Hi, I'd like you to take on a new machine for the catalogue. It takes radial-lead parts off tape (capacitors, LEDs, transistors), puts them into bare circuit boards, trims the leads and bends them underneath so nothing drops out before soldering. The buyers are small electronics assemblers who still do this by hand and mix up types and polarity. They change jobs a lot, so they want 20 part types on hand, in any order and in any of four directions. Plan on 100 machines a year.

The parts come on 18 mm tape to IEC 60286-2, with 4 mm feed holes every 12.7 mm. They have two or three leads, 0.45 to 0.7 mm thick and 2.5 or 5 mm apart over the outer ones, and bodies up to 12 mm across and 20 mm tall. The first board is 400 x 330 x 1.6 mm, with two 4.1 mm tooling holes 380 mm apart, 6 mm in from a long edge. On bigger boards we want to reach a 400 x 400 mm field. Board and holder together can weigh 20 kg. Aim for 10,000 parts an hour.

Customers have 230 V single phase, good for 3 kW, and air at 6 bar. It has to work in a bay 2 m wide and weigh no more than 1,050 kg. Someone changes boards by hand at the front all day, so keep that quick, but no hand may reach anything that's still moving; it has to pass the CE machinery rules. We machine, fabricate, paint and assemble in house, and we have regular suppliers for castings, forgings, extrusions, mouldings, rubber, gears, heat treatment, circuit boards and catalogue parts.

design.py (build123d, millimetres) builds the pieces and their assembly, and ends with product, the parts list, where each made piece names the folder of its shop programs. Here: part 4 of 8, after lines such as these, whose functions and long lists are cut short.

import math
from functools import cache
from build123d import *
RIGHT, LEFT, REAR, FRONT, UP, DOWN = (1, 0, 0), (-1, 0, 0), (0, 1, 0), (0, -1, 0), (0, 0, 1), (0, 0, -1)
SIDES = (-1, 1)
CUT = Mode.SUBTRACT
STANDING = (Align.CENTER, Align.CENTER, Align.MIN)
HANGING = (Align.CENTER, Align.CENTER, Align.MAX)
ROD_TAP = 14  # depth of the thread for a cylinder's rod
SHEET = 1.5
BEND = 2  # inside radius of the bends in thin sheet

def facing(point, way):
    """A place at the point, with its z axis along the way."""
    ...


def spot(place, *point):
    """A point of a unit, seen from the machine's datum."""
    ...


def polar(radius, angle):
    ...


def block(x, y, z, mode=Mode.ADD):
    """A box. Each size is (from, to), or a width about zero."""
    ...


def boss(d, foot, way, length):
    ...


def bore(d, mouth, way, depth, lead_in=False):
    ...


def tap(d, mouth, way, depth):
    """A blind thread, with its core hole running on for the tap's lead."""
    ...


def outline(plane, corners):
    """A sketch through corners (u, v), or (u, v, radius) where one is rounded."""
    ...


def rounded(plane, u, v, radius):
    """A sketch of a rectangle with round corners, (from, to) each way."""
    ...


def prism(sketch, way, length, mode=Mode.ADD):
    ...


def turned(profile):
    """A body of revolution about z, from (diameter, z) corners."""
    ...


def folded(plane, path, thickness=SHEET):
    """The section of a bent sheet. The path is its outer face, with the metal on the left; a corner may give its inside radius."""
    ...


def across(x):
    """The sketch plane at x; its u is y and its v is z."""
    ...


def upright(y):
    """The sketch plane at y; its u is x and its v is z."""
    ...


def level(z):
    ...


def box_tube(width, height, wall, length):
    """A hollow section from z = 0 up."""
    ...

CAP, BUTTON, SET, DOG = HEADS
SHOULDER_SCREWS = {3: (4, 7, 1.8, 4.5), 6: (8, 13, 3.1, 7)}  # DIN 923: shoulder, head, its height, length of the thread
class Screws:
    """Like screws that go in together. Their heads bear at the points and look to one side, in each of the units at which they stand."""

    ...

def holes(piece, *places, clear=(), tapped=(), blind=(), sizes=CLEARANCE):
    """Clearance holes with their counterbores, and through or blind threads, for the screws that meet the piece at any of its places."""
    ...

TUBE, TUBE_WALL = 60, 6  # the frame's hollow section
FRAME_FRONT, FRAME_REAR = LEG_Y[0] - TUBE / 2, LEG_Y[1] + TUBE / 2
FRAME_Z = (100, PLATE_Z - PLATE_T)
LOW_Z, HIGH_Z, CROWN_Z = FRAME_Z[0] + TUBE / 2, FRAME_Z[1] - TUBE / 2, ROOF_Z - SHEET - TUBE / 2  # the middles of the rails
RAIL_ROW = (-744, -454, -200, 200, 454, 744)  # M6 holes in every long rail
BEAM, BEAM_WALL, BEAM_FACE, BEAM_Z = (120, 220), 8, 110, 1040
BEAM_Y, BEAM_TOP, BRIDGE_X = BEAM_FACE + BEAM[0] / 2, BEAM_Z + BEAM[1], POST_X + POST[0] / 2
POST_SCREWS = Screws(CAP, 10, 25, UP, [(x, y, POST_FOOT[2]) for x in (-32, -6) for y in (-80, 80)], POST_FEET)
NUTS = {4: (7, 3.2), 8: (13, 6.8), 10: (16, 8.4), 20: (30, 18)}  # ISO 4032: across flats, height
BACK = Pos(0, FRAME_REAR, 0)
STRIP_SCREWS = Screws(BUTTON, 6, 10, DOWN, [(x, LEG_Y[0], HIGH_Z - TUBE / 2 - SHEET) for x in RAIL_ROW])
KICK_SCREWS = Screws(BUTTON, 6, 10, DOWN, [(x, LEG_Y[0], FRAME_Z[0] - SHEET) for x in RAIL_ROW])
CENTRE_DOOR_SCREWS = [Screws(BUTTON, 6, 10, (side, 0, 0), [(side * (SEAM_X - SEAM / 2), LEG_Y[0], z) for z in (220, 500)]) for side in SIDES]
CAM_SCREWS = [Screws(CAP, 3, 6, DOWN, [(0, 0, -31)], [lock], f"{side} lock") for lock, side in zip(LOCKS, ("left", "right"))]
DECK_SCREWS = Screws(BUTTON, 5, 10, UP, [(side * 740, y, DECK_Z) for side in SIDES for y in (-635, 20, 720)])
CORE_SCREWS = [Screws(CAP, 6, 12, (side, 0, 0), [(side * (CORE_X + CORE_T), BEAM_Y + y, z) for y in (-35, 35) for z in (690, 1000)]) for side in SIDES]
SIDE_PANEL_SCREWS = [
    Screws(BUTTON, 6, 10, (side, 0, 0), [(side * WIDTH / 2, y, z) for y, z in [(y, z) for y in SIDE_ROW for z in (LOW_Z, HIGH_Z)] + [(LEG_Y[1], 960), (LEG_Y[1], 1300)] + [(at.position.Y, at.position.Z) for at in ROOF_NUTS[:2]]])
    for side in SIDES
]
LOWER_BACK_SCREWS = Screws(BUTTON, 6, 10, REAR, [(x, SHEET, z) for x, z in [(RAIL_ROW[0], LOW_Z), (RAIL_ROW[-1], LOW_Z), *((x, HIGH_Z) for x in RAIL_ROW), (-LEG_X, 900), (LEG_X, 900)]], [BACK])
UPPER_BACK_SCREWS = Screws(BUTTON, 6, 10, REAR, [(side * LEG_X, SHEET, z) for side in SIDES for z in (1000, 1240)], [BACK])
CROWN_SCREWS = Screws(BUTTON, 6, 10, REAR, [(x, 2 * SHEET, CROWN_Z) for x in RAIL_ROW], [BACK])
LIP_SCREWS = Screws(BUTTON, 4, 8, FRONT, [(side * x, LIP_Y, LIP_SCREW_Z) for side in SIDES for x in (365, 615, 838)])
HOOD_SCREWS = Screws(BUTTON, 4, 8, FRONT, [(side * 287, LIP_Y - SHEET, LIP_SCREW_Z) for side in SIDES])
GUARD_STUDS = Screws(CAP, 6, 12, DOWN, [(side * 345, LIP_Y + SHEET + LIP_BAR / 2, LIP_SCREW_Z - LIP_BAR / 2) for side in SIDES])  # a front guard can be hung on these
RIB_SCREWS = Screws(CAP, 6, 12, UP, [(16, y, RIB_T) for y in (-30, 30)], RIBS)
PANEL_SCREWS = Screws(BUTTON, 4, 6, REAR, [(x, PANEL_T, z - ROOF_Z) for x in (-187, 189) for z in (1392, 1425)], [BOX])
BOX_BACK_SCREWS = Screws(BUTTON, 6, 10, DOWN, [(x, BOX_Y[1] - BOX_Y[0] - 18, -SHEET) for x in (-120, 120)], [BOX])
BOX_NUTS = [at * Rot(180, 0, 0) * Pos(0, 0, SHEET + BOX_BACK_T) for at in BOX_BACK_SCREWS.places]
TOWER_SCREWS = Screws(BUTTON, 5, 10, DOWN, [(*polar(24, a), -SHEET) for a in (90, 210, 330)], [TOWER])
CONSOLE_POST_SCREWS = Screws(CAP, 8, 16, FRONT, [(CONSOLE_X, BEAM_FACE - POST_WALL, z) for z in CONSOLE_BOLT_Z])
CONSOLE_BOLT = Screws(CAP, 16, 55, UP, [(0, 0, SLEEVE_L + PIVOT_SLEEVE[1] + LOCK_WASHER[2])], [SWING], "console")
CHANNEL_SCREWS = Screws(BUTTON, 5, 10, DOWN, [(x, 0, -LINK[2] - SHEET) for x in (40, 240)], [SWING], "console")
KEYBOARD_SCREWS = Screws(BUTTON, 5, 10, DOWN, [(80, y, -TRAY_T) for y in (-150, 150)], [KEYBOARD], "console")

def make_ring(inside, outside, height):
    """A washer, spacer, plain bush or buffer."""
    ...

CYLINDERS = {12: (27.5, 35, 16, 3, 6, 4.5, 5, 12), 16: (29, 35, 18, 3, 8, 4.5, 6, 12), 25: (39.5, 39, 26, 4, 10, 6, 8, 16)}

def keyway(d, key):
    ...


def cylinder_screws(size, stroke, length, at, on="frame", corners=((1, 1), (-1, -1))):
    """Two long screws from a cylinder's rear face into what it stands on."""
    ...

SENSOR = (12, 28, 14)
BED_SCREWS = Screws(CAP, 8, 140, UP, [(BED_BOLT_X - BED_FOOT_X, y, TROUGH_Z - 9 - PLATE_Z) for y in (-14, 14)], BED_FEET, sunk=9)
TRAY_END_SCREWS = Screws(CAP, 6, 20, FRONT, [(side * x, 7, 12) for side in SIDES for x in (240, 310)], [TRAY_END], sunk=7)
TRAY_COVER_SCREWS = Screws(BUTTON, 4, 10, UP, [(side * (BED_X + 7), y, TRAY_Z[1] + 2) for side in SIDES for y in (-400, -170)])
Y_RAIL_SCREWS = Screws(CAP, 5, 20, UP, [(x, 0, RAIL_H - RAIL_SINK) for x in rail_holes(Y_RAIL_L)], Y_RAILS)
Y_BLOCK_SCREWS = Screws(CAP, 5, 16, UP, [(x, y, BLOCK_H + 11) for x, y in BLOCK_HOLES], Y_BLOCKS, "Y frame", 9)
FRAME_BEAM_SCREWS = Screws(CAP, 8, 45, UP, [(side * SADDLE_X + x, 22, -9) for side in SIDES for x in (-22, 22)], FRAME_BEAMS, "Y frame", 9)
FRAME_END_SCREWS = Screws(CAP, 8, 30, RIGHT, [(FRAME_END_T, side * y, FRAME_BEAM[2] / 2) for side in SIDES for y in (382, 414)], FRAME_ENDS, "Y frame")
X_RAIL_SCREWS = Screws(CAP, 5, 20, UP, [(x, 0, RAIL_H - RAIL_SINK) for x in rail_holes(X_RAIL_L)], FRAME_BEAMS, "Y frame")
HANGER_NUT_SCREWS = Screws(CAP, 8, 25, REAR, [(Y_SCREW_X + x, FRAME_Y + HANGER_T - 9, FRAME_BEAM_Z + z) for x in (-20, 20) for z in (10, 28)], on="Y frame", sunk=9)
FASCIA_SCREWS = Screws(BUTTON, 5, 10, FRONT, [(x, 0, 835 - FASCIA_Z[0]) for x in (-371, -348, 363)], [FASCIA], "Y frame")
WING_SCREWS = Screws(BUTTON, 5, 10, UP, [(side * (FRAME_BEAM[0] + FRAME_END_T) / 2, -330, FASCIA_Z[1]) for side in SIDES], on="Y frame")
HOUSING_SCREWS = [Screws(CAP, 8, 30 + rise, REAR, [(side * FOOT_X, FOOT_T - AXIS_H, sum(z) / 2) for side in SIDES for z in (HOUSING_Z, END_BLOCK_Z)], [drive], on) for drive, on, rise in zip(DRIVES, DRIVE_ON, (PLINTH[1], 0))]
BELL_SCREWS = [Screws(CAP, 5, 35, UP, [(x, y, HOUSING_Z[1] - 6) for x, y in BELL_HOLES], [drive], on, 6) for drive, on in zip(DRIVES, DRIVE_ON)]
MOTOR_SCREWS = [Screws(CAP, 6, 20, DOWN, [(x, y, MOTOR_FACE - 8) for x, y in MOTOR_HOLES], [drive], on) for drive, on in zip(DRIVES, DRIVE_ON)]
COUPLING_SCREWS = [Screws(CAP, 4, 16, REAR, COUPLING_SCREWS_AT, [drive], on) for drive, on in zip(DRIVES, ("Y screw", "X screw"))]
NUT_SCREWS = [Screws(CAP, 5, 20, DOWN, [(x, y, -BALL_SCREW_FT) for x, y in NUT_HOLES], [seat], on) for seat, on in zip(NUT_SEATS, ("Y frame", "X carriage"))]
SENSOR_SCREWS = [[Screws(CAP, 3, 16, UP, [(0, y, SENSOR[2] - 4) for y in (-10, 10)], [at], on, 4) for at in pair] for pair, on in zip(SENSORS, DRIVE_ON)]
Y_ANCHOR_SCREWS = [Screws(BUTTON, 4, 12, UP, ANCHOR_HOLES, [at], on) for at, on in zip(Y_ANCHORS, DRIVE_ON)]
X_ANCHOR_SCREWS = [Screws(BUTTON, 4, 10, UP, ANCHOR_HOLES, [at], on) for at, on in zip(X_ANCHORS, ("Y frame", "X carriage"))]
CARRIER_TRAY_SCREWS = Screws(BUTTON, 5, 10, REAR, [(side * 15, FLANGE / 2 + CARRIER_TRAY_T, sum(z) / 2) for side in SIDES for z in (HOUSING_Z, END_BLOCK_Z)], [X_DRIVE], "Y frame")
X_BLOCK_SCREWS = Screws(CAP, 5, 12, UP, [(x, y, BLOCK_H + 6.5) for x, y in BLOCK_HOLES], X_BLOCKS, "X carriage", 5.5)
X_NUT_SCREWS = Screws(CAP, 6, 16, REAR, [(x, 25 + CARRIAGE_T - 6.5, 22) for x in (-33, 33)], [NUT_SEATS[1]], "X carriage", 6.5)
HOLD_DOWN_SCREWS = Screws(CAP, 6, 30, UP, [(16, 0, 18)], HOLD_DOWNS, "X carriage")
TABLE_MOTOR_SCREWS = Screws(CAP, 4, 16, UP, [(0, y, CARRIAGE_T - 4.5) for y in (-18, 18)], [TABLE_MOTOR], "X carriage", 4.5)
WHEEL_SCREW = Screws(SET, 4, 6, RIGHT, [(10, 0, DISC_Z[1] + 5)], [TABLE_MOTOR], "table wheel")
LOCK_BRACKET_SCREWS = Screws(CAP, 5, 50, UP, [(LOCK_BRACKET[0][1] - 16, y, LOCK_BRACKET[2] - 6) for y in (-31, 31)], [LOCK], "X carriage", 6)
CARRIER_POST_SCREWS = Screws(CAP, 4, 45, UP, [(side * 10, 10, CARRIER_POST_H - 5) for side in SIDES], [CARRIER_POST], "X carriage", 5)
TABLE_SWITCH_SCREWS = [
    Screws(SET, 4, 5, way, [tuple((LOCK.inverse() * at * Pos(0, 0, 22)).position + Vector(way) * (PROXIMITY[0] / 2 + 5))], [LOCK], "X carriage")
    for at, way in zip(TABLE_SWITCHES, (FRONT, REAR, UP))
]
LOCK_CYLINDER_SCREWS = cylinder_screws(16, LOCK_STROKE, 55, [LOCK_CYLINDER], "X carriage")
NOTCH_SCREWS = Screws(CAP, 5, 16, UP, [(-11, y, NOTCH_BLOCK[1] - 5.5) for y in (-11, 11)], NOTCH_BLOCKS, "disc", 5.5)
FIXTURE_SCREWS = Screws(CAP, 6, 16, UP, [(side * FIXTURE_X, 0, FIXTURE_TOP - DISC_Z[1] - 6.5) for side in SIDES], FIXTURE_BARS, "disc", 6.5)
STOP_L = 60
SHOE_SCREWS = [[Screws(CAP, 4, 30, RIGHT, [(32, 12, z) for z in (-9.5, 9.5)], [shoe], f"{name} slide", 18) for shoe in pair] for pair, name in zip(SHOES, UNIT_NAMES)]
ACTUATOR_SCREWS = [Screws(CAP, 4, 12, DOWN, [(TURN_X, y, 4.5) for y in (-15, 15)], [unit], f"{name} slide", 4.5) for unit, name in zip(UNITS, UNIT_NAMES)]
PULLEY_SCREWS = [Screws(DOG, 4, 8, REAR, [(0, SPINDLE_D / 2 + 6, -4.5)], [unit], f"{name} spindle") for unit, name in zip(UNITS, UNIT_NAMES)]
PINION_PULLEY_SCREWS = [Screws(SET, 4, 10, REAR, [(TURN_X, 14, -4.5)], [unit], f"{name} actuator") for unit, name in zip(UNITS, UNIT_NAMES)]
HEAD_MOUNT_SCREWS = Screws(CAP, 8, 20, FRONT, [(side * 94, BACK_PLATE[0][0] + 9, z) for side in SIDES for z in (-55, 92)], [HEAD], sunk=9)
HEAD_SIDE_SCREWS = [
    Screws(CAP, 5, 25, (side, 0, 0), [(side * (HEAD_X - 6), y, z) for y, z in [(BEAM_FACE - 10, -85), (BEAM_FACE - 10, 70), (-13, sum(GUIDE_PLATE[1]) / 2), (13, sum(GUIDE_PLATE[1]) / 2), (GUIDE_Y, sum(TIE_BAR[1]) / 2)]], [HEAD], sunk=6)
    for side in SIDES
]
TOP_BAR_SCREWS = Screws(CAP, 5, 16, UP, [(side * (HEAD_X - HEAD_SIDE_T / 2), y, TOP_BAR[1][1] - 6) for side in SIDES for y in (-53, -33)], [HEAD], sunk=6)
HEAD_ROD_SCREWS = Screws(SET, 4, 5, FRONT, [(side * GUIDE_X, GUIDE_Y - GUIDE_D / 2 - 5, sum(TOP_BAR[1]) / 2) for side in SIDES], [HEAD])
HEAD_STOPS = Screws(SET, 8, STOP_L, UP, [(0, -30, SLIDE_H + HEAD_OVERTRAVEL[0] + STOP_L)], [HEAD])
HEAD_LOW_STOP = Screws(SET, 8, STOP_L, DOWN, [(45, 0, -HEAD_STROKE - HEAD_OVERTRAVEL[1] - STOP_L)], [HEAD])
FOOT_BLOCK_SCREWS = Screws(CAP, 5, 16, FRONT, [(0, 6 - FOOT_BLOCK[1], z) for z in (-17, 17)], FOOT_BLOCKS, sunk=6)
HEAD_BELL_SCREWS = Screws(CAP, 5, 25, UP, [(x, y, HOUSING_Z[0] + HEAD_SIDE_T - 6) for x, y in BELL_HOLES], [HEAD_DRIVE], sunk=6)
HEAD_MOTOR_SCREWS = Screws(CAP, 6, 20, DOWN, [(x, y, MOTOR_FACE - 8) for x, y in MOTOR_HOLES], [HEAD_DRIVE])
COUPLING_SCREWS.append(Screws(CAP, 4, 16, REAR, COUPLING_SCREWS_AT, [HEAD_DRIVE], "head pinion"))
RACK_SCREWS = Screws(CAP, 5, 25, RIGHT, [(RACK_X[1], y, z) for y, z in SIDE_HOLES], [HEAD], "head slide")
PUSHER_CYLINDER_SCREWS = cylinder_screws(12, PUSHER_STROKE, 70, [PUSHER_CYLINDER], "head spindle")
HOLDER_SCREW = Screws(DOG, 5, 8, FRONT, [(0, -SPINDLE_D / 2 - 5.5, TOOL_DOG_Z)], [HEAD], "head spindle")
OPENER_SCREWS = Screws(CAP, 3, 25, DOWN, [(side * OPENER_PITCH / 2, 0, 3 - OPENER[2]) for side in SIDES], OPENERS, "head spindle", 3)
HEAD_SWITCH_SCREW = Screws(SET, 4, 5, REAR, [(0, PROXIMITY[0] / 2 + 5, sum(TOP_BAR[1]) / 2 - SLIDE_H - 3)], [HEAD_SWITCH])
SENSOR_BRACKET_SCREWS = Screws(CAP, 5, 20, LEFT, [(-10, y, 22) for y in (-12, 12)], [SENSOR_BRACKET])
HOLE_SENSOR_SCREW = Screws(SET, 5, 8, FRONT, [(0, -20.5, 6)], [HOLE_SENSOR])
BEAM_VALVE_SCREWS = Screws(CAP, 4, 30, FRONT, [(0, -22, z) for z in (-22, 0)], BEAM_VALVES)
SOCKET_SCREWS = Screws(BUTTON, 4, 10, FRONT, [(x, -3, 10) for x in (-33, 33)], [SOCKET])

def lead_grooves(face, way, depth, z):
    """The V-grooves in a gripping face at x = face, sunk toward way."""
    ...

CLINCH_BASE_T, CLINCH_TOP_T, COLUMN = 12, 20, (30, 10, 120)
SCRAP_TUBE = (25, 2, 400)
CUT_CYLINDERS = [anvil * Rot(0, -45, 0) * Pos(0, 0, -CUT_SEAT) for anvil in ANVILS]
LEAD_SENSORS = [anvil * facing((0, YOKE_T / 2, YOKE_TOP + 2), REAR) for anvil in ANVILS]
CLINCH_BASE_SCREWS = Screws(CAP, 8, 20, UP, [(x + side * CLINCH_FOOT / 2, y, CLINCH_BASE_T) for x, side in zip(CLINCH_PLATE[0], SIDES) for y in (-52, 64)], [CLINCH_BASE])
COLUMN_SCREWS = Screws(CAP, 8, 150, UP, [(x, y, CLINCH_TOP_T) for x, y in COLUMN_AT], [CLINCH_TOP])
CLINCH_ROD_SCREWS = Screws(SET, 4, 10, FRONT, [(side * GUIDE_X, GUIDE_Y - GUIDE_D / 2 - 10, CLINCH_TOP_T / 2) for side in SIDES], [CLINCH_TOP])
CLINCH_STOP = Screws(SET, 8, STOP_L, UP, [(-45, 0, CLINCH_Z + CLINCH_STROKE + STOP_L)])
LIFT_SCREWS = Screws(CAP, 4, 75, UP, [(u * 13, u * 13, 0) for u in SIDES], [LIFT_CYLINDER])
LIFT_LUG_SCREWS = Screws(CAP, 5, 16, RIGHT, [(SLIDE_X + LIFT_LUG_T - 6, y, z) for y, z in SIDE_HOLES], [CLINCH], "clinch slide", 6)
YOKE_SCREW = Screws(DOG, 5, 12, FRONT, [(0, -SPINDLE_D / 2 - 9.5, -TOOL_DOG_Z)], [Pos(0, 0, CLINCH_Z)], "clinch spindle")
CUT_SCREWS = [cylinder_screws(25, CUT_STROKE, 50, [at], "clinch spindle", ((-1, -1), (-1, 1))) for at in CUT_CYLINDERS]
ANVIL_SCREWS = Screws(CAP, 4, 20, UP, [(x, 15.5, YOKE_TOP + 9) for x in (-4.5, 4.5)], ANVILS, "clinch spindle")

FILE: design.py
def make_scrap_tube():
    d, wall, length = SCRAP_TUBE
    with BuildPart() as tube:
        Cylinder(d / 2, length, align=HANGING)
        Hole(d / 2 - wall)
    return tube.part


# ======================================================================== chain, transfer and sequencer
CHAIN_PITCH, CHAIN_ROLLER, CHAIN_PIN, CHAIN_PLATE, CHAIN_GAP, CHAIN_W = 9.525, 6.35, 3.28, 8.2, 5.72, 14  # ISO 606 06B-1
SPROCKET_TEETH, LINKS_A_CLIP, CLIPS = 25, 4, 128
SPROCKET_R = CHAIN_PITCH / 2 / math.sin(math.pi / SPROCKET_TEETH)
CHAIN_Z, CHAIN_X, CHAIN_FRONT, TAKE_UP, TAKE_UP_H = 956, 400, 123, (-3, 27), 15  # the chain runs clockwise; the rear idler takes up 0.6 % of it
CHAIN_RUN = (CLIPS * LINKS_A_CLIP * CHAIN_PITCH - 4 * CHAIN_X - 2 * math.pi * SPROCKET_R) / 2
CHAIN_REAR = CHAIN_FRONT + CHAIN_RUN
CLIP_T, CLIP_REACH, CLIP_W, CLIP_DROP, CLIP_RISER, CLIP_GAP, CLIP_MOUTH, CLIP_DRAFT = 3, 34.3, 17, 9, 8, 0.3, 5.6, 0.5
CLIP_RIDGES = (3.8, 3, 1.6)  # the first from the tip, their pitch, and the recess that faces each
LEADS_OUT = 30  # a clipped part's middle, from the pitch line
# IEC 60286-2 tape stands on edge at z = 950: holes at 959, top edge at 968 (969 at the most), bodies from 977 to 1002. A dispenser cuts off
# one pitch of it, and the clip carries the part by that tab, from 954 to 966. Behind the head the fork takes the leads from 974.6 to 976.7,
# and the nipper cuts them at 969.5, clear above the tape. The jaws take them from 971.9 to 974.3, and the tab goes on to the stripper.
TAPE_PITCH, TAPE_W, TAPE_FLOOR, TRACK_W, TRIM_Z = 12.7, 18, 25, 1.6, 969.5
FEED_HOLE_Z = TAPE_FLOOR + TAPE_W / 2
CHAIN_PLATE_Z, CHAIN_PLATE_T, CHAIN_PLATE_X, CHAIN_PLATE_FRONT = 990, 12, 430, 96
STRIP_X, STRIP_W, WEAR_STRIPS, CHAIN_PLATE_REAR = 398, 24, (1410, 300), 56
STATIONS, STATION_PITCH, FIRST_STATION_CLIP = 10, 2 * LINKS_A_CLIP * CHAIN_PITCH, 33  # a side
FIRST_STATION = CHAIN_FRONT + FIRST_STATION_CLIP * LINKS_A_CLIP * CHAIN_PITCH - CHAIN_X - math.pi * SPROCKET_R / 2
RACK_Y = FIRST_STATION + STATION_PITCH * (STATIONS - 1) / 2
RACK_LEG_X, RACK_TOP, RACK_BRACE_Z, SHELF_Z, SHELF_T = 560, 925, CHAIN_PLATE_Z - COLUMN[2] - TUBE / 2, (162, 420), 2
BRACE_WALL = 8  # it carries M8 threads
RACK_HALF = RACK_Y - FRAME_REAR - SHEET - TUBE / 2
RACK_LEG_Y = (RACK_Y - RACK_HALF, RACK_Y + RACK_HALF - TUBE)  # the rear columns stand inside the chain
DISPENSER, DISPENSER_AXIS, DISPENSER_WALL, DISPENSER_STROKE = (135, 38, 42), (22, 31), (84.5, 88.5), 15
FLANGE_T, FLANGE_X, FLANGE_SCREW_Y, FLANGE_SLOT, TRACK_PLATE_T, GUIDE_TOP = 6, (60, 102), -15, 6, 6, 31  # slots set each dispenser to its clip
# The knife runs aslant. Its bevel drives the cut tab home in the clip, 2.9 clear of the next tab, and it comes to rest 1.3 clear of the passing ones.
KNIFE_T, KNIFE_SKEW, KNIFE_STROKE, KNIFE_GAP, KNIFE_EDGE, KNIFE_BEVEL, KNIFE_L, KNIFE_H, KNIFE_LAND = 3, 10, 10, 0.03, (2.6, 5.1), 5.5, 54, 23, 0.15
KNIFE_SLIDE, KNIFE_TABLE, KNIFE_SEAT = ((9, 59), 28, 19), ((24, 56), 26, 8), 20  # along the stroke, height, depth
DISPENSER_X = round(CHAIN_X + SPROCKET_R + LEADS_OUT + TAPE_PITCH / 2 + KNIFE_T - 0.1, 1)  # the die, where the tape is parted through a feed hole
TOOTH = 2  # height of the pawl's and the detent's tooth
HOLE_EDGE = math.sqrt(2**2 - (TOOTH / 2) ** 2)  # where it bears in a 4 mm feed hole, from the hole's middle
PAWL_L, PAWL_Y, PAWL_SHOULDER, PAWL_TOOTH, PAWL_LIFT, PAWL_WALL, PAWL_Z = 18, 8, 8.5, 1.5, 12, 7.5, FEED_HOLE_Z - TOOTH / 2 - 0.1
PAWL_SPRING, PAWL_SPRING_FREE, PAWL_SPRING_AT = (3, 0.35, 15), 19, (-10, -1.5)  # outside, wire, fitted length; it presses with 2 N
FEED_SLIDE, FEED_NOSE = ((52, 78), (3.1, 28), 40), 8  # its nose is screwed tight against the shoulder of the cylinder's rod
DETENT_T, DETENT_W, DETENT_ANGLE, DETENT_TONGUE, DETENT_TIP, DETENT_END = 0.3, 8, 20, 3, 7 * TAPE_PITCH - HOLE_EDGE + 0.4, 131
SPOOL, SPOOL_AT, SPOOL_ROD, SPOOL_ARM_T = (40, 64, 73), (780, 935), 16, 6  # barrel, flange, length; each tape comes up from its box over one
SPOOL_SPAN = RACK_LEG_Y[1] - RACK_LEG_Y[0] - SPOOL_ARM_T
PICK_Y, APPROACH = round(CHAIN_FRONT - SPROCKET_R - LEADS_OUT, 2), 15  # the waiting part, and the fork's first stroke to it
TRANSFER_STROKE, TRANSFER_BODY, TRANSFER_Y, FORK_POST = PICK_Y + APPROACH, (42, 150, 17), 97, (15, 21, 18)
# Fork and nipper are drawn about the held part's axis, from the level of the cut.
FORK_T, FORK_Z, FORK_TIP, FORK_FACE, FORK_GROOVE, FORK_LEAF = 2, 5.2, -5.5, 0.35, 0.3, (-2.5, -1.1, 19)
FORK_DOWELS, FORK_SCREW_AT, FORK_PIN_AT = [(17, 13), (17, 45)], (17, 31), (-2, 42)  # the dowels' holes are reamed through arm, finger and anvil together
NIPPER_STROKE, NIPPER_PIVOT, NIPPER_TAIL, NIPPER_BALL, NIPPER_ARM_T = 10, 26, 142, 8, 8  # 121 N at the tail is 540 N at the leads
NIPPER_BUSH = (SHOULDER_SCREWS[6][0], 10, NIPPER_ARM_T)  # ISO 3547; the lever's pivot turns in it
BLADE_T, BLADE_END, BLADE_LAND, BLADE_ANGLE, SHOE_L, NIPPER_SHOE_H, NIPPER_LUG_T = 1.3, 5, 0.15, 35, 23, 11, 10
NIPPER_SWING = math.degrees(math.asin(NIPPER_STROKE / (NIPPER_TAIL - NIPPER_PIVOT)))
NIPPER_ARM_Z, NIPPER_FACE = FORK_Z + FORK_T, NIPPER_STROKE + SHOE_L + CYLINDERS[16][5]
STRIPPER_T, STRIPPER_Z, STRIPPER_POSTS, STRIPPER_ARM_T = 2, (951.5, 966.5), [(48, -45), (48, -60)], 8  # below and above the clip's fingers
GEARBOX = (60, 75, 40, 14)  # flange, length, pilot, shaft
GEARBOX_HOLES = [polar(26, a) for a in (45, 135, 225, 315)]


def on_chain(s):
    """The point of the chain's pitch line at s from the head, going anticlockwise."""
    s = (s + CHAIN_X) % (CLIPS * LINKS_A_CLIP * CHAIN_PITCH)
    corners = [(CHAIN_X, CHAIN_FRONT), (CHAIN_X, CHAIN_REAR), (-CHAIN_X, CHAIN_REAR), (-CHAIN_X, CHAIN_FRONT)]
    for k, (corner, run) in enumerate(zip(corners, (2 * CHAIN_X, CHAIN_RUN) * 2)):
        turn = max(s - run, 0) / SPROCKET_R
        if turn <= math.pi / 2 + 1e-9:
            return Vector(*corner) + Vector(*polar(SPROCKET_R, 90 * k - 90 + math.degrees(turn))) + Vector(*polar(min(s - run, 0), 90 * k))
        s -= run + math.pi * SPROCKET_R / 2


CHAIN = Pos(0, 0, CHAIN_Z)
PINS = [on_chain((k - 0.5) * CHAIN_PITCH) for k in range(CLIPS * LINKS_A_CLIP)]
CLIP_PINS = list(zip(PINS[::LINKS_A_CLIP], PINS[1::LINKS_A_CLIP]))
CLIP_PLACES = [CHAIN * Plane((a + b) / 2 + Vector(0, 0, CHAIN_W / 2), x_dir=b - a, z_dir=UP).location for a, b in CLIP_PINS]
IDLERS = [CHAIN * Pos(x, y, 0) for x, y in ((-CHAIN_X, CHAIN_FRONT), (CHAIN_X, CHAIN_FRONT), (-CHAIN_X, CHAIN_REAR))]
CHAIN_DRIVE = CHAIN * Pos(CHAIN_X, CHAIN_REAR, 0)
CHAIN_MOTOR = Pos(CHAIN_X, CHAIN_REAR, CHAIN_PLATE_Z + CHAIN_PLATE_T) * Rot(180, 0, 0)
TRACK = Pos(0, CHAIN_FRONT, CHAIN_PLATE_Z)
LONG_STRIPS = [Pos(side * STRIP_X, CHAIN_FRONT + CHAIN_RUN / 2, CHAIN_PLATE_Z) * Rot(0, 0, 90 - 90 * side) for side in SIDES]
SHORT_STRIPS = [Pos(side * 195, CHAIN_FRONT + CHAIN_X - STRIP_X, CHAIN_PLATE_Z) * Rot(0, 0, -90) for side in SIDES]
HANGERS = [Pos(side * 345, BEAM_Y, CHAIN_PLATE_Z + CHAIN_PLATE_T) for side in SIDES]
RACK_COLUMNS = [Pos(side * 250, y, CHAIN_PLATE_Z - COLUMN[2]) for side in SIDES for y in RACK_LEG_Y]
RACK_FEET = [(side * RACK_LEG_X, y) for side in SIDES for y in RACK_LEG_Y]
STATION_RAILS = [Pos(side * RACK_LEG_X, RACK_Y, RACK_TOP - TUBE / 2) * Rot(0, 0, 90 - 90 * side) * Rot(-90, 0, 0) * Pos(0, 0, -RACK_HALF - TUBE / 2) for side in SIDES]
RACK_BRACES = [Plane((TUBE / 2 - RACK_LEG_X, y, RACK_BRACE_Z), x_dir=UP, z_dir=RIGHT).location for y in RACK_LEG_Y]
RACK_SILLS = [Plane((TUBE / 2 - RACK_LEG_X, y, LOW_Z), x_dir=UP, z_dir=RIGHT).location for y in RACK_LEG_Y]
SHELVES = [Pos(0, sum(RACK_LEG_Y) / 2, z) for z in SHELF_Z]
DISPENSERS = [Pos(0, RACK_Y, RACK_TOP) * Rot(0, 0, 90 - 90 * side) * Pos(DISPENSER_X, (k - (STATIONS - 1) / 2) * STATION_PITCH, 0) for side in SIDES for k in range(STATIONS)]
FEED_CYLINDER = Plane((DISPENSER_WALL[1], *DISPENSER_AXIS), x_dir=FRONT, z_dir=LEFT).location
FEED_CYLINDERS = [at * FEED_CYLINDER for at in DISPENSERS]
PAWL = Pos(3 * TAPE_PITCH - HOLE_EDGE + DISPENSER_STROKE + PAWL_L, PAWL_Y, PAWL_Z)
PAWLS = [at * PAWL for at in DISPENSERS]
PAWL_SPRING_SEAT = PAWL * facing((PAWL_SPRING_AT[0], PAWL_SPRING_AT[1] + PAWL_SPRING[2], PAWL_SPRING[0] / 2 + 0.2), FRONT)
KNIFE = Pos(-KNIFE_GAP, -TRACK_W / 2, KNIFE_SEAT + KNIFE_SLIDE[1] / 2) * Rot(0, 0, -KNIFE_SKEW) * Plane((0, 0, 0), x_dir=REAR, z_dir=LEFT).location
KNIVES = [at * KNIFE for at in DISPENSERS]
RACK_LEGS = [Pos(x, y, FRAME_Z[0]) for x, y in RACK_FEET]
SPOOL_ARMS = [Pos(x, y + (TUBE + SPOOL_ARM_T) / 2, 0) * Rot(0, 0, 180 * (x < 0)) for x, y in RACK_FEET]
SPOOL_RODS = [facing((side * SPOOL_AT[0], RACK_LEG_Y[0] + TUBE / 2 + SPOOL_ARM_T, SPOOL_AT[1]), REAR) for side in SIDES]
SPOOLS = [rod * Pos(0, 0, k * SPOOL_SPAN / STATIONS + 0.05) for rod in SPOOL_RODS for k in range(STATIONS)]
FORK = Pos(0, TRANSFER_STROKE, TRIM_Z)
NIPPER = FORK * Pos(0, NIPPER_PIVOT, 0) * Rot(0, 0, -NIPPER_SWING) * Pos(0, -NIPPER_PIVOT, 0)
NIPPER_CYLINDER = FORK * Plane((NIPPER_FACE, NIPPER_TAIL, 2.5), x_dir=UP, z_dir=LEFT).location
STRIPPER = Pos(-CHAIN_X - SPROCKET_R, 730, 0) * Rot(0, 0, 180)
TAKE_UP_BLOCK = Pos(-CHAIN_X, CHAIN_REAR - 26, CHAIN_PLATE_Z + CHAIN_PLATE_T)
# One sensor looks down at the clips, and registers the chain to the head at each index; the other looks for a part in each clip.
CHAIN_SENSORS = [Plane((x * LINKS_A_CLIP * CHAIN_PITCH, y, z), x_dir=UP, z_dir=FRONT).location for x, y, z in ((2, CHAIN_PLATE_FRONT, CHAIN_PLATE_Z + CHAIN_PLATE_T / 2), (3, CHAIN_FRONT + CHAIN_X - STRIP_X - STRIP_W, 979))]
TRANSFER = Pos(0, TRANSFER_Y, CHAIN_PLATE_Z + CHAIN_PLATE_T)
GUARD_X, GUARD_L, GUARD_DROP, GUARD_REAR, GUARD_RISE, END_GUARD_X = 624, 856, 74, 112, (448, 18), 480  # ISO 13857: 145 from the 16 mm slots to knives and clips
PAN_L, STOP_BOX = 818, (68, 54)
WINDOW_COVER, WINDOW_FLANGE = (360, 60), (225, 22)  # half width and drop; half width and depth of the flange, which stays between the columns
HOSE_EDGE, HOSE_SLOT, HOSE_SLOT_AT = (GUARD_X + 2, 34), (28, 12), (DISPENSER_X + 125, DISPENSER[1] + 16)  # ISO 13857: 100 from the 12 mm slots to the knives
PAN_X, PAN_DEPTH, PAN_FRONT = (322, 346, 524), 68.5, 13  # the flange's edge, the wall and the outer edge; the end pan's wall stands behind the sprockets' axes
SIDE_GUARDS = [Pos(0, RACK_Y, CHAIN_PLATE_Z + CHAIN_PLATE_T) * Rot(0, 0, 90 - 90 * side) for side in SIDES]
END_GUARD = Pos(0, CHAIN_REAR, CHAIN_PLATE_Z + CHAIN_PLATE_T)
SIDE_PANS, END_PAN = [Pos(0, (PAN_L - GUARD_L) / 2, -CHAIN_PLATE_T) * at for at in SIDE_GUARDS], END_GUARD * Pos(0, 0, -CHAIN_PLATE_T)
STOP_BOXES = [at * Pos(GUARD_X - 50, 0, GUARD_RISE[1]) for at in SIDE_GUARDS]
WINDOW_PLATE = Pos(0, FRAME_REAR + SHEET + 1, CHAIN_PLATE_Z)
HOSE_STRIPS = [Pos(0, RACK_Y, RACK_TOP) * Rot(0, 0, 90 - 90 * side) for side in SIDES]
TERMINALS, TERMINAL_VALVES = [Pos(0, RACK_Y - y, SHELF_Z[1]) for y in (200, 60)], (25, 15, 2 * STATIONS)  # one for each row; middle, pitch and count

TIE_SCREWS = Screws(CAP, 6, 70, REAR, [(x, SHEET + TUBE, LOW_Z) for x in (RAIL_ROW[1], RAIL_ROW[-2])], [BACK])
HANGER_SCREWS = Screws(CAP, 8, 25, DOWN, [(0, 0, -CHAIN_PLATE_T)], HANGERS)
RACK_COLUMN_SCREWS = Screws(CAP, 8, 140, UP, [(0, 0, COLUMN[2] + CHAIN_PLATE_T)], RACK_COLUMNS)
LONG_STRIP_SCREWS = Screws(CAP, 5, 20, UP, [(12, y, CHAIN_PLATE_T - 6) for y in (-520, -180, 180, 520)], LONG_STRIPS, sunk=6)
SHORT_STRIP_SCREWS = Screws(CAP, 5, 20, UP, [(12, y, CHAIN_PLATE_T - 6) for y in (-110, 110)], SHORT_STRIPS, sunk=6)
GEARBOX_SCREWS = Screws(CAP, 5, 20, UP, [(x, y, CHAIN_PLATE_T) for x, y in GEARBOX_HOLES], [CHAIN_MOTOR])
SPROCKET_SCREW = Screws(SET, 6, 12, RIGHT, [(GEARBOX[3] / 2 + 12, 0, 15)], [CHAIN_DRIVE], "chain drive")
TRANSFER_SCREWS = Screws(CAP, 4, 25, UP, [(0, y, TRANSFER_BODY[2]) for y in (30, 125)], [TRANSFER])

FORK_SCREWS = Screws(CAP, 4, 40, UP, [(side * FORK_POST[0], FORK_POST[1], NIPPER_ARM_Z + NIPPER_ARM_T + FORK_POST[2] + 15) for side in SIDES], [FORK], "transfer")
NIPPER_ANVIL_SCREW = Screws(CAP, 4, 12, UP, [(*FORK_SCREW_AT, NIPPER_ARM_Z + NIPPER_ARM_T - 3)], [FORK], "transfer", 3)
NIPPER_LUG_SCREWS = Screws(CAP, 3, 12, UP, [(NIPPER_FACE - NIPPER_LUG_T / 2, NIPPER_TAIL + y, NIPPER_ARM_Z + NIPPER_ARM_T - 3) for y in (-12.5, 12.5)], [FORK], "transfer", 3)
NIPPER_CYLINDER_SCREWS = cylinder_screws(16, NIPPER_STROKE, 55, [NIPPER_CYLINDER], "transfer", ((-1, -1), (-1, 1)))
DISPENSER_SCREWS = Screws(CAP, 5, 12, UP, [(x, FLANGE_SCREW_Y, FLANGE_T) for x in (70, 92)], DISPENSERS)
TRACK_PLATE_SCREWS = Screws(BUTTON, 4, 12, FRONT, [(x, -TRACK_W / 2 - TRACK_PLATE_T, 12) for x in (8, 125)], DISPENSERS)
FEED_SCREWS = cylinder_screws(12, DISPENSER_STROKE, 55, FEED_CYLINDERS, corners=((1, -1), (-1, 1)))
DETENT_SCREWS = Screws(BUTTON, 3, 5, FRONT, [(x, -TRACK_W / 2 - TRACK_PLATE_T - DETENT_T, FEED_HOLE_Z) for x in (DETENT_END - 13, DETENT_END - 5)], DISPENSERS)
KNIFE_SCREWS = [Screws(BUTTON, 3, 6, UP, [(x, 0, KNIFE_T) for x in (32, 48)], [at], f"knife {k + 1}") for k, at in enumerate(KNIVES)]
KNIFE_SLIDE_SCREWS = Screws(CAP, 3, 20, REAR, [(x, KNIFE_SLIDE[1] / 2 + 15, -13.5) for x in (18, 50)], KNIVES, sunk=KNIFE_SEAT - 15)
SPOOL_ARM_SCREWS = Screws(CAP, 6, 12, REAR, [(0, TUBE / 2 + SPOOL_ARM_T, z - FRAME_Z[0]) for z in (785, 845)], RACK_LEGS)
SPOOL_ROD_SCREWS = [Screws(CAP, 6, 20, way, [(0, 0, z)], SPOOL_RODS) for way, z in ((DOWN, -SPOOL_ARM_T), (UP, SPOOL_SPAN + SPOOL_ARM_T))]
STRIPPER_ARM_SCREWS = Screws(CAP, 5, 16, UP, [(x, -52.5, CHAIN_PLATE_Z + CHAIN_PLATE_T + STRIPPER_ARM_T) for x in (-50, -18)], [STRIPPER])
STRIPPER_SCREWS = Screws(CAP, 5, 60, DOWN, [(*post, STRIPPER_Z[0]) for post in STRIPPER_POSTS], [STRIPPER])
TAKE_UP_SCREWS = Screws(CAP, 5, 25, UP, [(x, 0, TAKE_UP_H) for x in (-11, 11)], [TAKE_UP_BLOCK])
JACK_SCREW = Screws(SET, 8, STOP_L, FRONT, [(-CHAIN_X, CHAIN_REAR - NUTS[10][0] / 2 - STOP_L, CHAIN_PLATE_Z + CHAIN_PLATE_T + TAKE_UP_H / 2)])
CHAIN_SENSOR_SCREWS = Screws(CAP, 3, 16, UP, [(0, y, SENSOR[2] - 4) for y in (-10, 10)], CHAIN_SENSORS, sunk=4)
STOP_BOX_SCREWS = Screws(BUTTON, 4, 8, DOWN, [(0, y, -SHEET) for y in (-25, 25)], STOP_BOXES)
SIDE_GUARD_SCREWS = Screws(BUTTON, 5, 10, UP, [(385, y, SHEET) for y in (-280, 0, 280)], SIDE_GUARDS)
END_GUARD_SCREWS = Screws(BUTTON, 5, 10, UP, [(x, 18, SHEET) for x in (-300, 0, 300)], [END_GUARD])
SIDE_PAN_SCREWS = Screws(BUTTON, 5, 10, DOWN, [(PAN_X[0] + 10, y, -SHEET) for y in (-270, 0, 270)], SIDE_PANS)
END_PAN_SCREWS = Screws(BUTTON, 5, 10, DOWN, [(x, -1, -SHEET) for x in (-170, 170)], [END_PAN])
WINDOW_PLATE_SCREWS = Screws(BUTTON, 5, 10, DOWN, [(x, 13, -SHEET) for x in (-170, 0, 170)], [WINDOW_PLATE])
HOSE_STRIP_SCREWS = Screws(BUTTON, 5, 10, RIGHT, [(RACK_LEG_X + TUBE / 2 + SHEET, y, -22) for y in (-327, -22, 359)], HOSE_STRIPS)
TERMINAL_SCREWS = Screws(CAP, 4, 16, UP, [(x, 0, 8) for x in (-205, 205)], TERMINALS)


def make_chain():
    """Side plates, rollers, and the long knurled pins on which the clips are pressed."""
    with BuildPart() as chain:
        with BuildSketch(level(CHAIN_GAP / 2), level(-CHAIN_W / 2)):
            with Locations((0, CHAIN_FRONT + CHAIN_RUN / 2)):
                for r, mode in ((SPROCKET_R + CHAIN_PLATE / 2, Mode.ADD), (SPROCKET_R - CHAIN_PLATE / 2, CUT)):
                    RectangleRounded(2 * (CHAIN_X + r), CHAIN_RUN + 2 * r, r, mode=mode)
        plates = extrude(amount=(CHAIN_W - CHAIN_GAP) / 2, mode=Mode.PRIVATE)
        rollers = [Solid.make_cylinder(CHAIN_ROLLER / 2, CHAIN_GAP, Plane(pin - Vector(0, 0, CHAIN_GAP / 2))) for pin in PINS]
        long_pins = [Solid.make_cylinder(CHAIN_PIN / 2, CLIP_T, Plane(pin + Vector(0, 0, CHAIN_W / 2))) for pair in CLIP_PINS for pin in pair]
        add(plates.fuse(*rollers, *long_pins), clean=False)
    return chain.part


def make_clip():
    """Two tall sprung fingers pinch the tab of tape on which a part stands with 3 to 6 N, between two ridges on one and a third on the other."""
    face, (first, pitch, recess) = CLIP_GAP / 2, CLIP_RIDGES

    def finger(side):
        grip = [(face + recess * ((k + (side > 0)) % 2), first + k * pitch - CLIP_REACH) for k in range(3)]
        back = [(CLIP_W / 2, 4.5, 2), (CLIP_W / 2, -CLIP_RISER - 2.5), (3.2, -CLIP_RISER - 2.5, 1), (3.2, 5 - CLIP_REACH), (4, -CLIP_REACH)]
        return [(side * x, -y, *rest) for x, y, *rest in [*back, (CLIP_MOUTH / 2, -CLIP_REACH), *grip, (1.5, first + 3 * pitch - CLIP_REACH), (1.5, -CLIP_RISER - 3, 1.2)]]

    with BuildPart() as clip:
        extrude(outline(Plane((0, 0, CLIP_T), x_dir=RIGHT, z_dir=DOWN), finger(-1)[::-1] + finger(1)), CLIP_T + CLIP_DROP, taper=CLIP_DRAFT)
        prism(outline(across(-CLIP_W), [(0.1 - CLIP_RISER, 0), (CLIP_W, 0), (CLIP_W, -CLIP_DROP), (-CLIP_RISER, -CLIP_DROP)]), RIGHT, 2 * CLIP_W, CUT)
        with GridLocations(CHAIN_PITCH, 1, 2, 1):
            Hole((CHAIN_PIN - 0.1) / 2)
    return clip.part


@cache
def make_sprocket(d, hub_top):
    with BuildPart() as sprocket:
        Cylinder(SPROCKET_R + 2.5, 5.3)
        with PolarLocations(SPROCKET_R, SPROCKET_TEETH):
            Cylinder(CHAIN_ROLLER / 2 + 0.15, 6, mode=CUT)
        boss(45, (0, 0, -5.5), UP, hub_top + 5.5)
        Hole(d / 2)
        if d == GEARBOX[3]:
            bore(6, (0, 0, 15), RIGHT, 25)
            keyway(d, 5)
    return sprocket.part


def make_idler_stud():
    seat = CHAIN_PLATE_Z - CHAIN_Z
    with BuildPart() as stud:
        turned([(0, -7), (26, -7), (26, -5.55), (20, -5.55), (20, 12.05), (26, 12.05), (26, seat), (10, seat), (10, seat + 24), (0, seat + 24)])
    return stud.part


def make_chain_motor():
    side, length, pilot, shaft = GEARBOX
    with BuildPart() as motor:
        prism(rounded(level(0), (-side / 2, side / 2), (-side / 2, side / 2), 6), DOWN, length)
        prism(rounded(level(-length), (2 - side / 2, side / 2 - 2), (2 - side / 2, side / 2 - 2), 12), DOWN, 115)
        block(24, (0, side / 2 + 12), (-length - 110, -length - 65))
        boss(pilot - 0.03, (0, 0, 0), UP, 3)
        bore(shaft + 0.1, (0, 0, 3), DOWN, 43)
        for x, y in GEARBOX_HOLES:
            bore(5, (x, y, 0), DOWN, 11)
    return motor.part


def make_chain_plate():
    front, rear = CHAIN_PLATE_FRONT - CHAIN_FRONT, CHAIN_RUN + CHAIN_PLATE_REAR
    with BuildPart() as plate:
        prism(rounded(level(0), (-CHAIN_PLATE_X, CHAIN_PLATE_X), (front, rear), 15), UP, CHAIN_PLATE_T)
        for y in ((130, 690), (790, CHAIN_RUN - 70)):
            prism(rounded(level(0), (-PAN_X[0], PAN_X[0]), y, 40), UP, CHAIN_PLATE_T, CUT)
        for side in SIDES:
            bore(10.2, (side * CHAIN_X, 0, 0), UP, CHAIN_PLATE_T)
        with BuildSketch():  # the rear idler slides here to tension the chain
            with Locations((-CHAIN_X, CHAIN_RUN + sum(TAKE_UP) / 2)):
                SlotCenterToCenter(TAKE_UP[1] - TAKE_UP[0], 10.5, rotation=90)
        extrude(amount=CHAIN_PLATE_T, mode=CUT)
        bore(GEARBOX[2] + 0.5, (CHAIN_X, CHAIN_RUN, 0), UP, CHAIN_PLATE_T)
        holes(plate, TRACK, clear=[HANGER_SCREWS, RACK_COLUMN_SCREWS, LONG_STRIP_SCREWS, SHORT_STRIP_SCREWS, GEARBOX_SCREWS], tapped=[TRANSFER_SCREWS, STRIPPER_ARM_SCREWS, TAKE_UP_SCREWS, SIDE_GUARD_SCREWS, END_GUARD_SCREWS, SIDE_PAN_SCREWS, END_PAN_SCREWS, WINDOW_PLATE_SCREWS], blind=[CHAIN_SENSOR_SCREWS])
    return plate.part


def wear_section():
    """The chain's lower plates run in its channel, held from both sides, and its tongue keeps them down."""
    pitch_line, middle = CHAIN_X + SPROCKET_R - STRIP_X, CHAIN_Z - CHAIN_PLATE_Z
    floor, inner, outer, tongue = middle - CHAIN_W / 2 - 0.05, pitch_line - CHAIN_PLATE / 2 - 0.2, pitch_line + CHAIN_PLATE / 2 + 0.2, pitch_line - CHAIN_ROLLER / 2 - 0.1
    return [(0, 0), (0, floor - 3), (outer + 2.5, floor - 3), (outer + 2.5, floor + 4), (outer, floor + 4), (outer, floor), (inner, floor), (inner, middle - 2.7), (tongue, middle - 2.7), (tongue, middle + 2.7), (STRIP_W, middle + 2.7), (STRIP_W, 0)]


def wear_strip(length, place, *fixings):
    with BuildPart() as part:
        prism(outline(upright(-length / 2), wear_section()), REAR, length)
        holes(part, place, blind=fixings)
    return part.part


def make_long_wear_strip():
    return wear_strip(WEAR_STRIPS[0], LONG_STRIPS[1], LONG_STRIP_SCREWS)


def make_short_wear_strip():
    return wear_strip(WEAR_STRIPS[1], SHORT_STRIPS[1], SHORT_STRIP_SCREWS, CHAIN_SENSOR_SCREWS)


def make_side_guard():
    """Covers the clips and the whole row of dispensers; the tapes are pushed in through its slots."""
    (x, top), half, corner = GUARD_RISE, GUARD_L / 2, BEND + SHEET + 1
    with BuildPart() as guard:
        prism(folded(upright(corner - half), [(GUARD_X, -GUARD_DROP), (GUARD_X, top), (x, top), (x, SHEET), (CHAIN_PLATE_X + 4, SHEET)]), REAR, GUARD_L - 2 * corner)
        prism(folded(across(x + corner), [(half, -GUARD_DROP), (half, top), (-half, top), (-half, -GUARD_DROP)]), RIGHT, GUARD_X - x - 2 * corner)
        block((x + corner, END_GUARD_X + 3), GUARD_L, (-GUARD_DROP, 3), CUT)  # the parts pass here
        block((372, CHAIN_PLATE_X + 4), 620, (0, SHEET))
        with Locations((GUARD_X, 0, 2)), GridLocations(1, STATION_PITCH, 1, STATIONS):
            Box(3 * SHEET, 16, GUARD_DROP + 4, align=HANGING, mode=CUT)
        holes(guard, SIDE_GUARDS[1], clear=[SIDE_GUARD_SCREWS, STOP_BOX_SCREWS])
    return guard.part


def make_stop_box():
    side, height = STOP_BOX
    with BuildPart() as box:
        prism(rounded(level(0), (-side / 2, side / 2), (-side / 2, side / 2), 6), UP, height)
        bore(22, (0, 0, height), DOWN, 20)
        for at in STOP_BOX_SCREWS.seen_from(STOP_BOXES[0])[:2]:
            bore(4, (0, at.position.Y, 0), UP, 9)
    return box.part


def make_stop_knob():
    height = STOP_BOX[1]
    with BuildPart() as knob:
        turned([(0, height - 20), (21.9, height - 20), (21.9, height + 14), (40, height + 16), (40, height + 26, 5), (0, height + 30)])
    return knob.part


def make_end_guard():
    edge = CHAIN_PLATE_REAR - 4
    with BuildPart() as guard:
        prism(folded(across(-END_GUARD_X), [(GUARD_REAR, -CHAIN_PLATE_T - PAN_DEPTH), (GUARD_REAR, SHEET), (edge, SHEET)]), RIGHT, 2 * END_GUARD_X)
        block(680, (4, edge), (0, SHEET))
        holes(guard, END_GUARD, clear=[END_GUARD_SCREWS])
    return guard.part


def make_side_pan():
    """Closes the chain's side run and the rear sprocket from below and from inside."""
    edge, wall, outer = PAN_X
    with BuildPart() as pan:
        prism(folded(upright(-PAN_L / 2), [(edge, -SHEET), (wall, -SHEET), (wall, -PAN_DEPTH), (outer, -PAN_DEPTH)]), REAR, PAN_L)
        holes(pan, SIDE_PANS[1], clear=[SIDE_PAN_SCREWS])
    return pan.part


def make_end_pan():
    """Closes the chain's rear run from below, from inside and at both ends."""
    rear, corner = GUARD_REAR - SHEET - 1, PAN_FRONT + BEND + SHEET + 1
    with BuildPart() as pan:
        prism(folded(across(-PAN_X[1]), [(PAN_FRONT, -8), (PAN_FRONT, -PAN_DEPTH), (rear, -PAN_DEPTH)]), RIGHT, 2 * PAN_X[1])
        prism(folded(across(-200), [(-11, -SHEET), (PAN_FRONT, -SHEET), (PAN_FRONT, -8)]), RIGHT, 400)
        prism(folded(upright(corner), [(-END_GUARD_X, 9), (-END_GUARD_X, -PAN_DEPTH), (END_GUARD_X, -PAN_DEPTH), (END_GUARD_X, 9)]), REAR, rear - corner)
        holes(pan, END_PAN, clear=[END_PAN_SCREWS])
    return pan.part


def make_window_plate():
    """Closes the back panel's window under the chain plate, between the chain's two side runs."""
    (half, drop), (tab, depth) = WINDOW_COVER, WINDOW_FLANGE
    with BuildPart() as plate:
        block(2 * half, (0, SHEET), (-drop, -0.5))
        block(2 * tab + 2, (0, SHEET), (-6, 0), CUT)  # relieves the flange's bend
        prism(folded(across(-tab), [(depth, 0), (0, 0), (0, -6)]), RIGHT, 2 * tab)
        holes(plate, WINDOW_PLATE, clear=[WINDOW_PLATE_SCREWS])
    return plate.part


def make_hose_strip():
    """Closes the gap between a station rail and its side guard; each station's hoses and leads come up through a slot."""
    (edge, drop), rail = HOSE_EDGE, RACK_LEG_X + TUBE / 2
    with BuildPart() as cover:
        prism(folded(upright(-GUARD_L / 2), [(edge, -1), (rail, -1), (rail, -drop)]), REAR, GUARD_L)
        with BuildSketch(level(-1)):
            with Locations(HOSE_SLOT_AT):
                with GridLocations(1, STATION_PITCH, 1, STATIONS):
                    SlotOverall(*HOSE_SLOT, rotation=90)
        extrude(amount=-SHEET, mode=CUT)
        holes(cover, HOSE_STRIPS[1], clear=[HOSE_STRIP_SCREWS])
    return cover.part


def make_plate_hanger():
    with BuildPart() as hanger:
        Cylinder(COLUMN[0] / 2, BEAM_Z - CHAIN_PLATE_Z - CHAIN_PLATE_T, align=STANDING)
        tap(HANGER_SCREWS.d, (0, 0, 0), UP, 16)
    return hanger.part


def make_take_up_block():
    with BuildPart() as jack:
        block(36, 16, (0, TAKE_UP_H))
        holes(jack, TAKE_UP_BLOCK, clear=[TAKE_UP_SCREWS], tapped=[JACK_SCREW])
    return jack.part


def make_tab_stripper():
    """A pair of these ploughs each tab, or a part that wasn't taken, out of its clip and into the bin."""
    with BuildPart() as plough:
        prism(outline(level(0), [(19, 45), (19, 20), (36, -67), (55, -67, 4), (55, -38), (42, -25), (21.5, 45)]), UP, STRIPPER_T)
        holes(plough, STRIPPER * Pos(0, 0, STRIPPER_Z[0]), clear=[STRIPPER_SCREWS])
    return plough.part


def make_stripper_arm():
    with BuildPart() as arm:
        prism(rounded(level(CHAIN_PLATE_Z + CHAIN_PLATE_T), (-60, 57), (-68, -37), 5), UP, STRIPPER_ARM_T)
        holes(arm, STRIPPER, clear=[STRIPPER_ARM_SCREWS], tapped=[STRIPPER_SCREWS])
    return arm.part


def make_stripper_post():
    return make_ring(6, 10, CHAIN_PLATE_Z + CHAIN_PLATE_T - STRIPPER_Z[1] - STRIPPER_T)

def make_transfer_body():
    width, length, height = TRANSFER_BODY
    with BuildPart() as body:
        block(width, (0, length), (0, height))
        for side in SIDES:
            bore(6.05, (side * 10, 0, height / 2), REAR, length - 5)
        holes(body, TRANSFER, clear=[TRANSFER_SCREWS])
    return body.part


def make_transfer_rods():
    width, length, height = TRANSFER_BODY
    top = (TRANSFER.inverse() * FORK_SCREWS.places[0]).position.Z
    with BuildPart() as rods:
        block(width, (-10, -2), (top - 15, top))
        for side in SIDES:
            boss(6, (side * 10, -2, height / 2), REAR, length - 3)
        holes(rods, TRANSFER, clear=[FORK_SCREWS])
    return rods.part


def fork_dowel_holes():
    for at in FORK_DOWELS:
        bore(4, (*at, 0), UP, NIPPER_ARM_Z + NIPPER_ARM_T)


def make_nipper_arm():
    """Hangs from the transfer's end plate, and carries fork, nipper and their cylinder."""
    front, rear = NIPPER_TAIL - 17, NIPPER_TAIL + 17
    with BuildPart() as arm:
        prism(outline(level(NIPPER_ARM_Z), [(-21, 15), (8, 15), (11, 8), (23, 8), (23, front - 10), (NIPPER_FACE, front), (NIPPER_FACE, rear), (-8, rear), (-8, 70), (-21, 35)]), UP, NIPPER_ARM_T)
        bore(NIPPER_BUSH[1], (0, NIPPER_PIVOT, NIPPER_ARM_Z), UP, NIPPER_ARM_T)
        fork_dowel_holes()
        holes(arm, FORK, clear=[NIPPER_ANVIL_SCREW, NIPPER_LUG_SCREWS], tapped=[FORK_SCREWS])
    return arm.part


def make_fork_finger():
    """The fork's stiff half. Its flat face slides along the leads, and puts them on the head's centre plane."""
    with BuildPart() as finger:
        prism(outline(level(FORK_Z), [(FORK_FACE, -3.2), (1.8, FORK_TIP), (4, FORK_TIP), (5, 5, 2), (23, 8), (23, 50), (11, 50), (11, 17, 2), (FORK_FACE, 4)]), UP, FORK_T)
        fork_dowel_holes()
        holes(finger, FORK, clear=[NIPPER_ANVIL_SCREW])
    return finger.part


def make_fork_spring():
    """The fork's sprung half rides on the nipper. Its grooves clamp the leads on the finger with 6 to 15 N before the blades part them."""
    (back, front, root), face, low = FORK_LEAF, FORK_FACE - 0.02, FORK_Z - 0.1
    with BuildPart() as spring:
        prism(outline(level(low), [(face, -4), (face, 4), (front, 5.5, 1.5), (front, root, 1.5), (6, root, 2), (6, 32), (3, 47), (-7, 47), (-7, root, 2), (back, root, 1.5), (back, -4)]), UP, FORK_T)
        lead_grooves(face, -1, FORK_GROOVE, (low, low + FORK_T))
        bore(6.2, (0, NIPPER_PIVOT, low), UP, FORK_T)
        bore(3, (*FORK_PIN_AT, low), UP, FORK_T)
    return spring.part


def blade(side):
    """Thins a nipper's half to pass under the jaws, and bevels its edge; the flat underside clears the widest tape by 0.5."""
    run = (BLADE_T - BLADE_LAND) / math.tan(math.radians(BLADE_ANGLE))
    block(60, (FORK_TIP, BLADE_END), (BLADE_T, FORK_Z), CUT)
    prism(outline(upright(FORK_TIP), [(0, BLADE_LAND), (side * run, BLADE_T), (0, BLADE_T)]), REAR, BLADE_END - FORK_TIP, CUT)


def make_nipper_anvil():
    with BuildPart() as anvil:
        prism(outline(level(0), [(0, -3.2), (1.5, FORK_TIP), (6, FORK_TIP), (7, 4, 2), (23, 8), (23, 50), (11, 50), (11, 18, 2), (2, 6), (0, 3.5)]), UP, FORK_Z)
        blade(1)
        fork_dowel_holes()
        holes(anvil, FORK, tapped=[NIPPER_ANVIL_SCREW])
    return anvil.part


def make_nipper():
    """The moving blade and its lever, as it stands when shut."""
    neck, height = NIPPER_BALL / 2 - 1.2, FORK_Z - 0.1
    with BuildPart() as lever:
        prism(outline(level(0), [(0, FORK_TIP), (0, 3.5), (-2, 7, 2), (8, 21, 4), (8, 34, 10), (neck, NIPPER_TAIL - 8), (neck, NIPPER_TAIL), (-neck, NIPPER_TAIL), (-neck, NIPPER_TAIL - 8), (-9, 34), (-12, 12, 4), (-7, 4, 2), (-6, FORK_TIP)]), UP, height)
        boss(NIPPER_BALL, (0, NIPPER_TAIL, 0), UP, height)
        blade(-1)
        bore(6, (0, NIPPER_PIVOT, 0), UP, height)
        bore(3, (*FORK_PIN_AT, 0), UP, height)
    return lever.part


def make_nipper_shoe():
    """On the cylinder's rod. Its slot takes the lever's round end, and its top slides under the arm."""
    end = NIPPER_STROKE + SHOE_L
    with BuildPart() as shoe:
        block((NIPPER_STROKE - 7, end), (NIPPER_TAIL - 5, NIPPER_TAIL + 5), (NIPPER_ARM_Z - 0.1 - NIPPER_SHOE_H, NIPPER_ARM_Z - 0.1))
        block((NIPPER_STROKE - NIPPER_BALL / 2 - 0.05, NIPPER_STROKE + NIPPER_BALL / 2 + 0.05), (NIPPER_TAIL - 5, NIPPER_TAIL + 5), (-0.5, NIPPER_ARM_Z), CUT)
        tap(CYLINDERS[16][6], spot(FORK.inverse() * NIPPER_CYLINDER, 0, 0, CYLINDERS[16][5]), LEFT, ROD_TAP)
    return shoe.part


def make_nipper_lug():
    with BuildPart() as lug:
        half = [(17, -12), (17, NIPPER_ARM_Z), (5.5, NIPPER_ARM_Z), (5.5, -5.5, 3.2)]
        prism(outline(across(NIPPER_FACE), [(NIPPER_TAIL + side * y, *rest) for side in SIDES for y, *rest in half[::-side]]), LEFT, NIPPER_LUG_T)
        holes(lug, FORK, tapped=[NIPPER_CYLINDER_SCREWS], blind=[NIPPER_LUG_SCREWS])
    return lug.part


def make_rack_leg():
    with BuildPart() as leg:
        box_tube(TUBE, TUBE, TUBE_WALL, RACK_TOP - TUBE - FRAME_Z[0])
        holes(leg, RACK_LEGS[0], tapped=[SPOOL_ARM_SCREWS])
    return leg.part


def make_spool_arm():
    x, z = SPOOL_AT[0] - RACK_LEG_X, SPOOL_AT[1]
    with BuildPart() as arm:
        prism(outline(upright(-SPOOL_ARM_T / 2), [(-16, 770, 5), (20, 770), (x + 28, z - 5, 10), (x + 3, z + 22, 10), (40, 860, 10), (-16, 860, 5)]), REAR, SPOOL_ARM_T)
        holes(arm, SPOOL_ARMS[2], clear=[SPOOL_ARM_SCREWS, *SPOOL_ROD_SCREWS])
    return arm.part
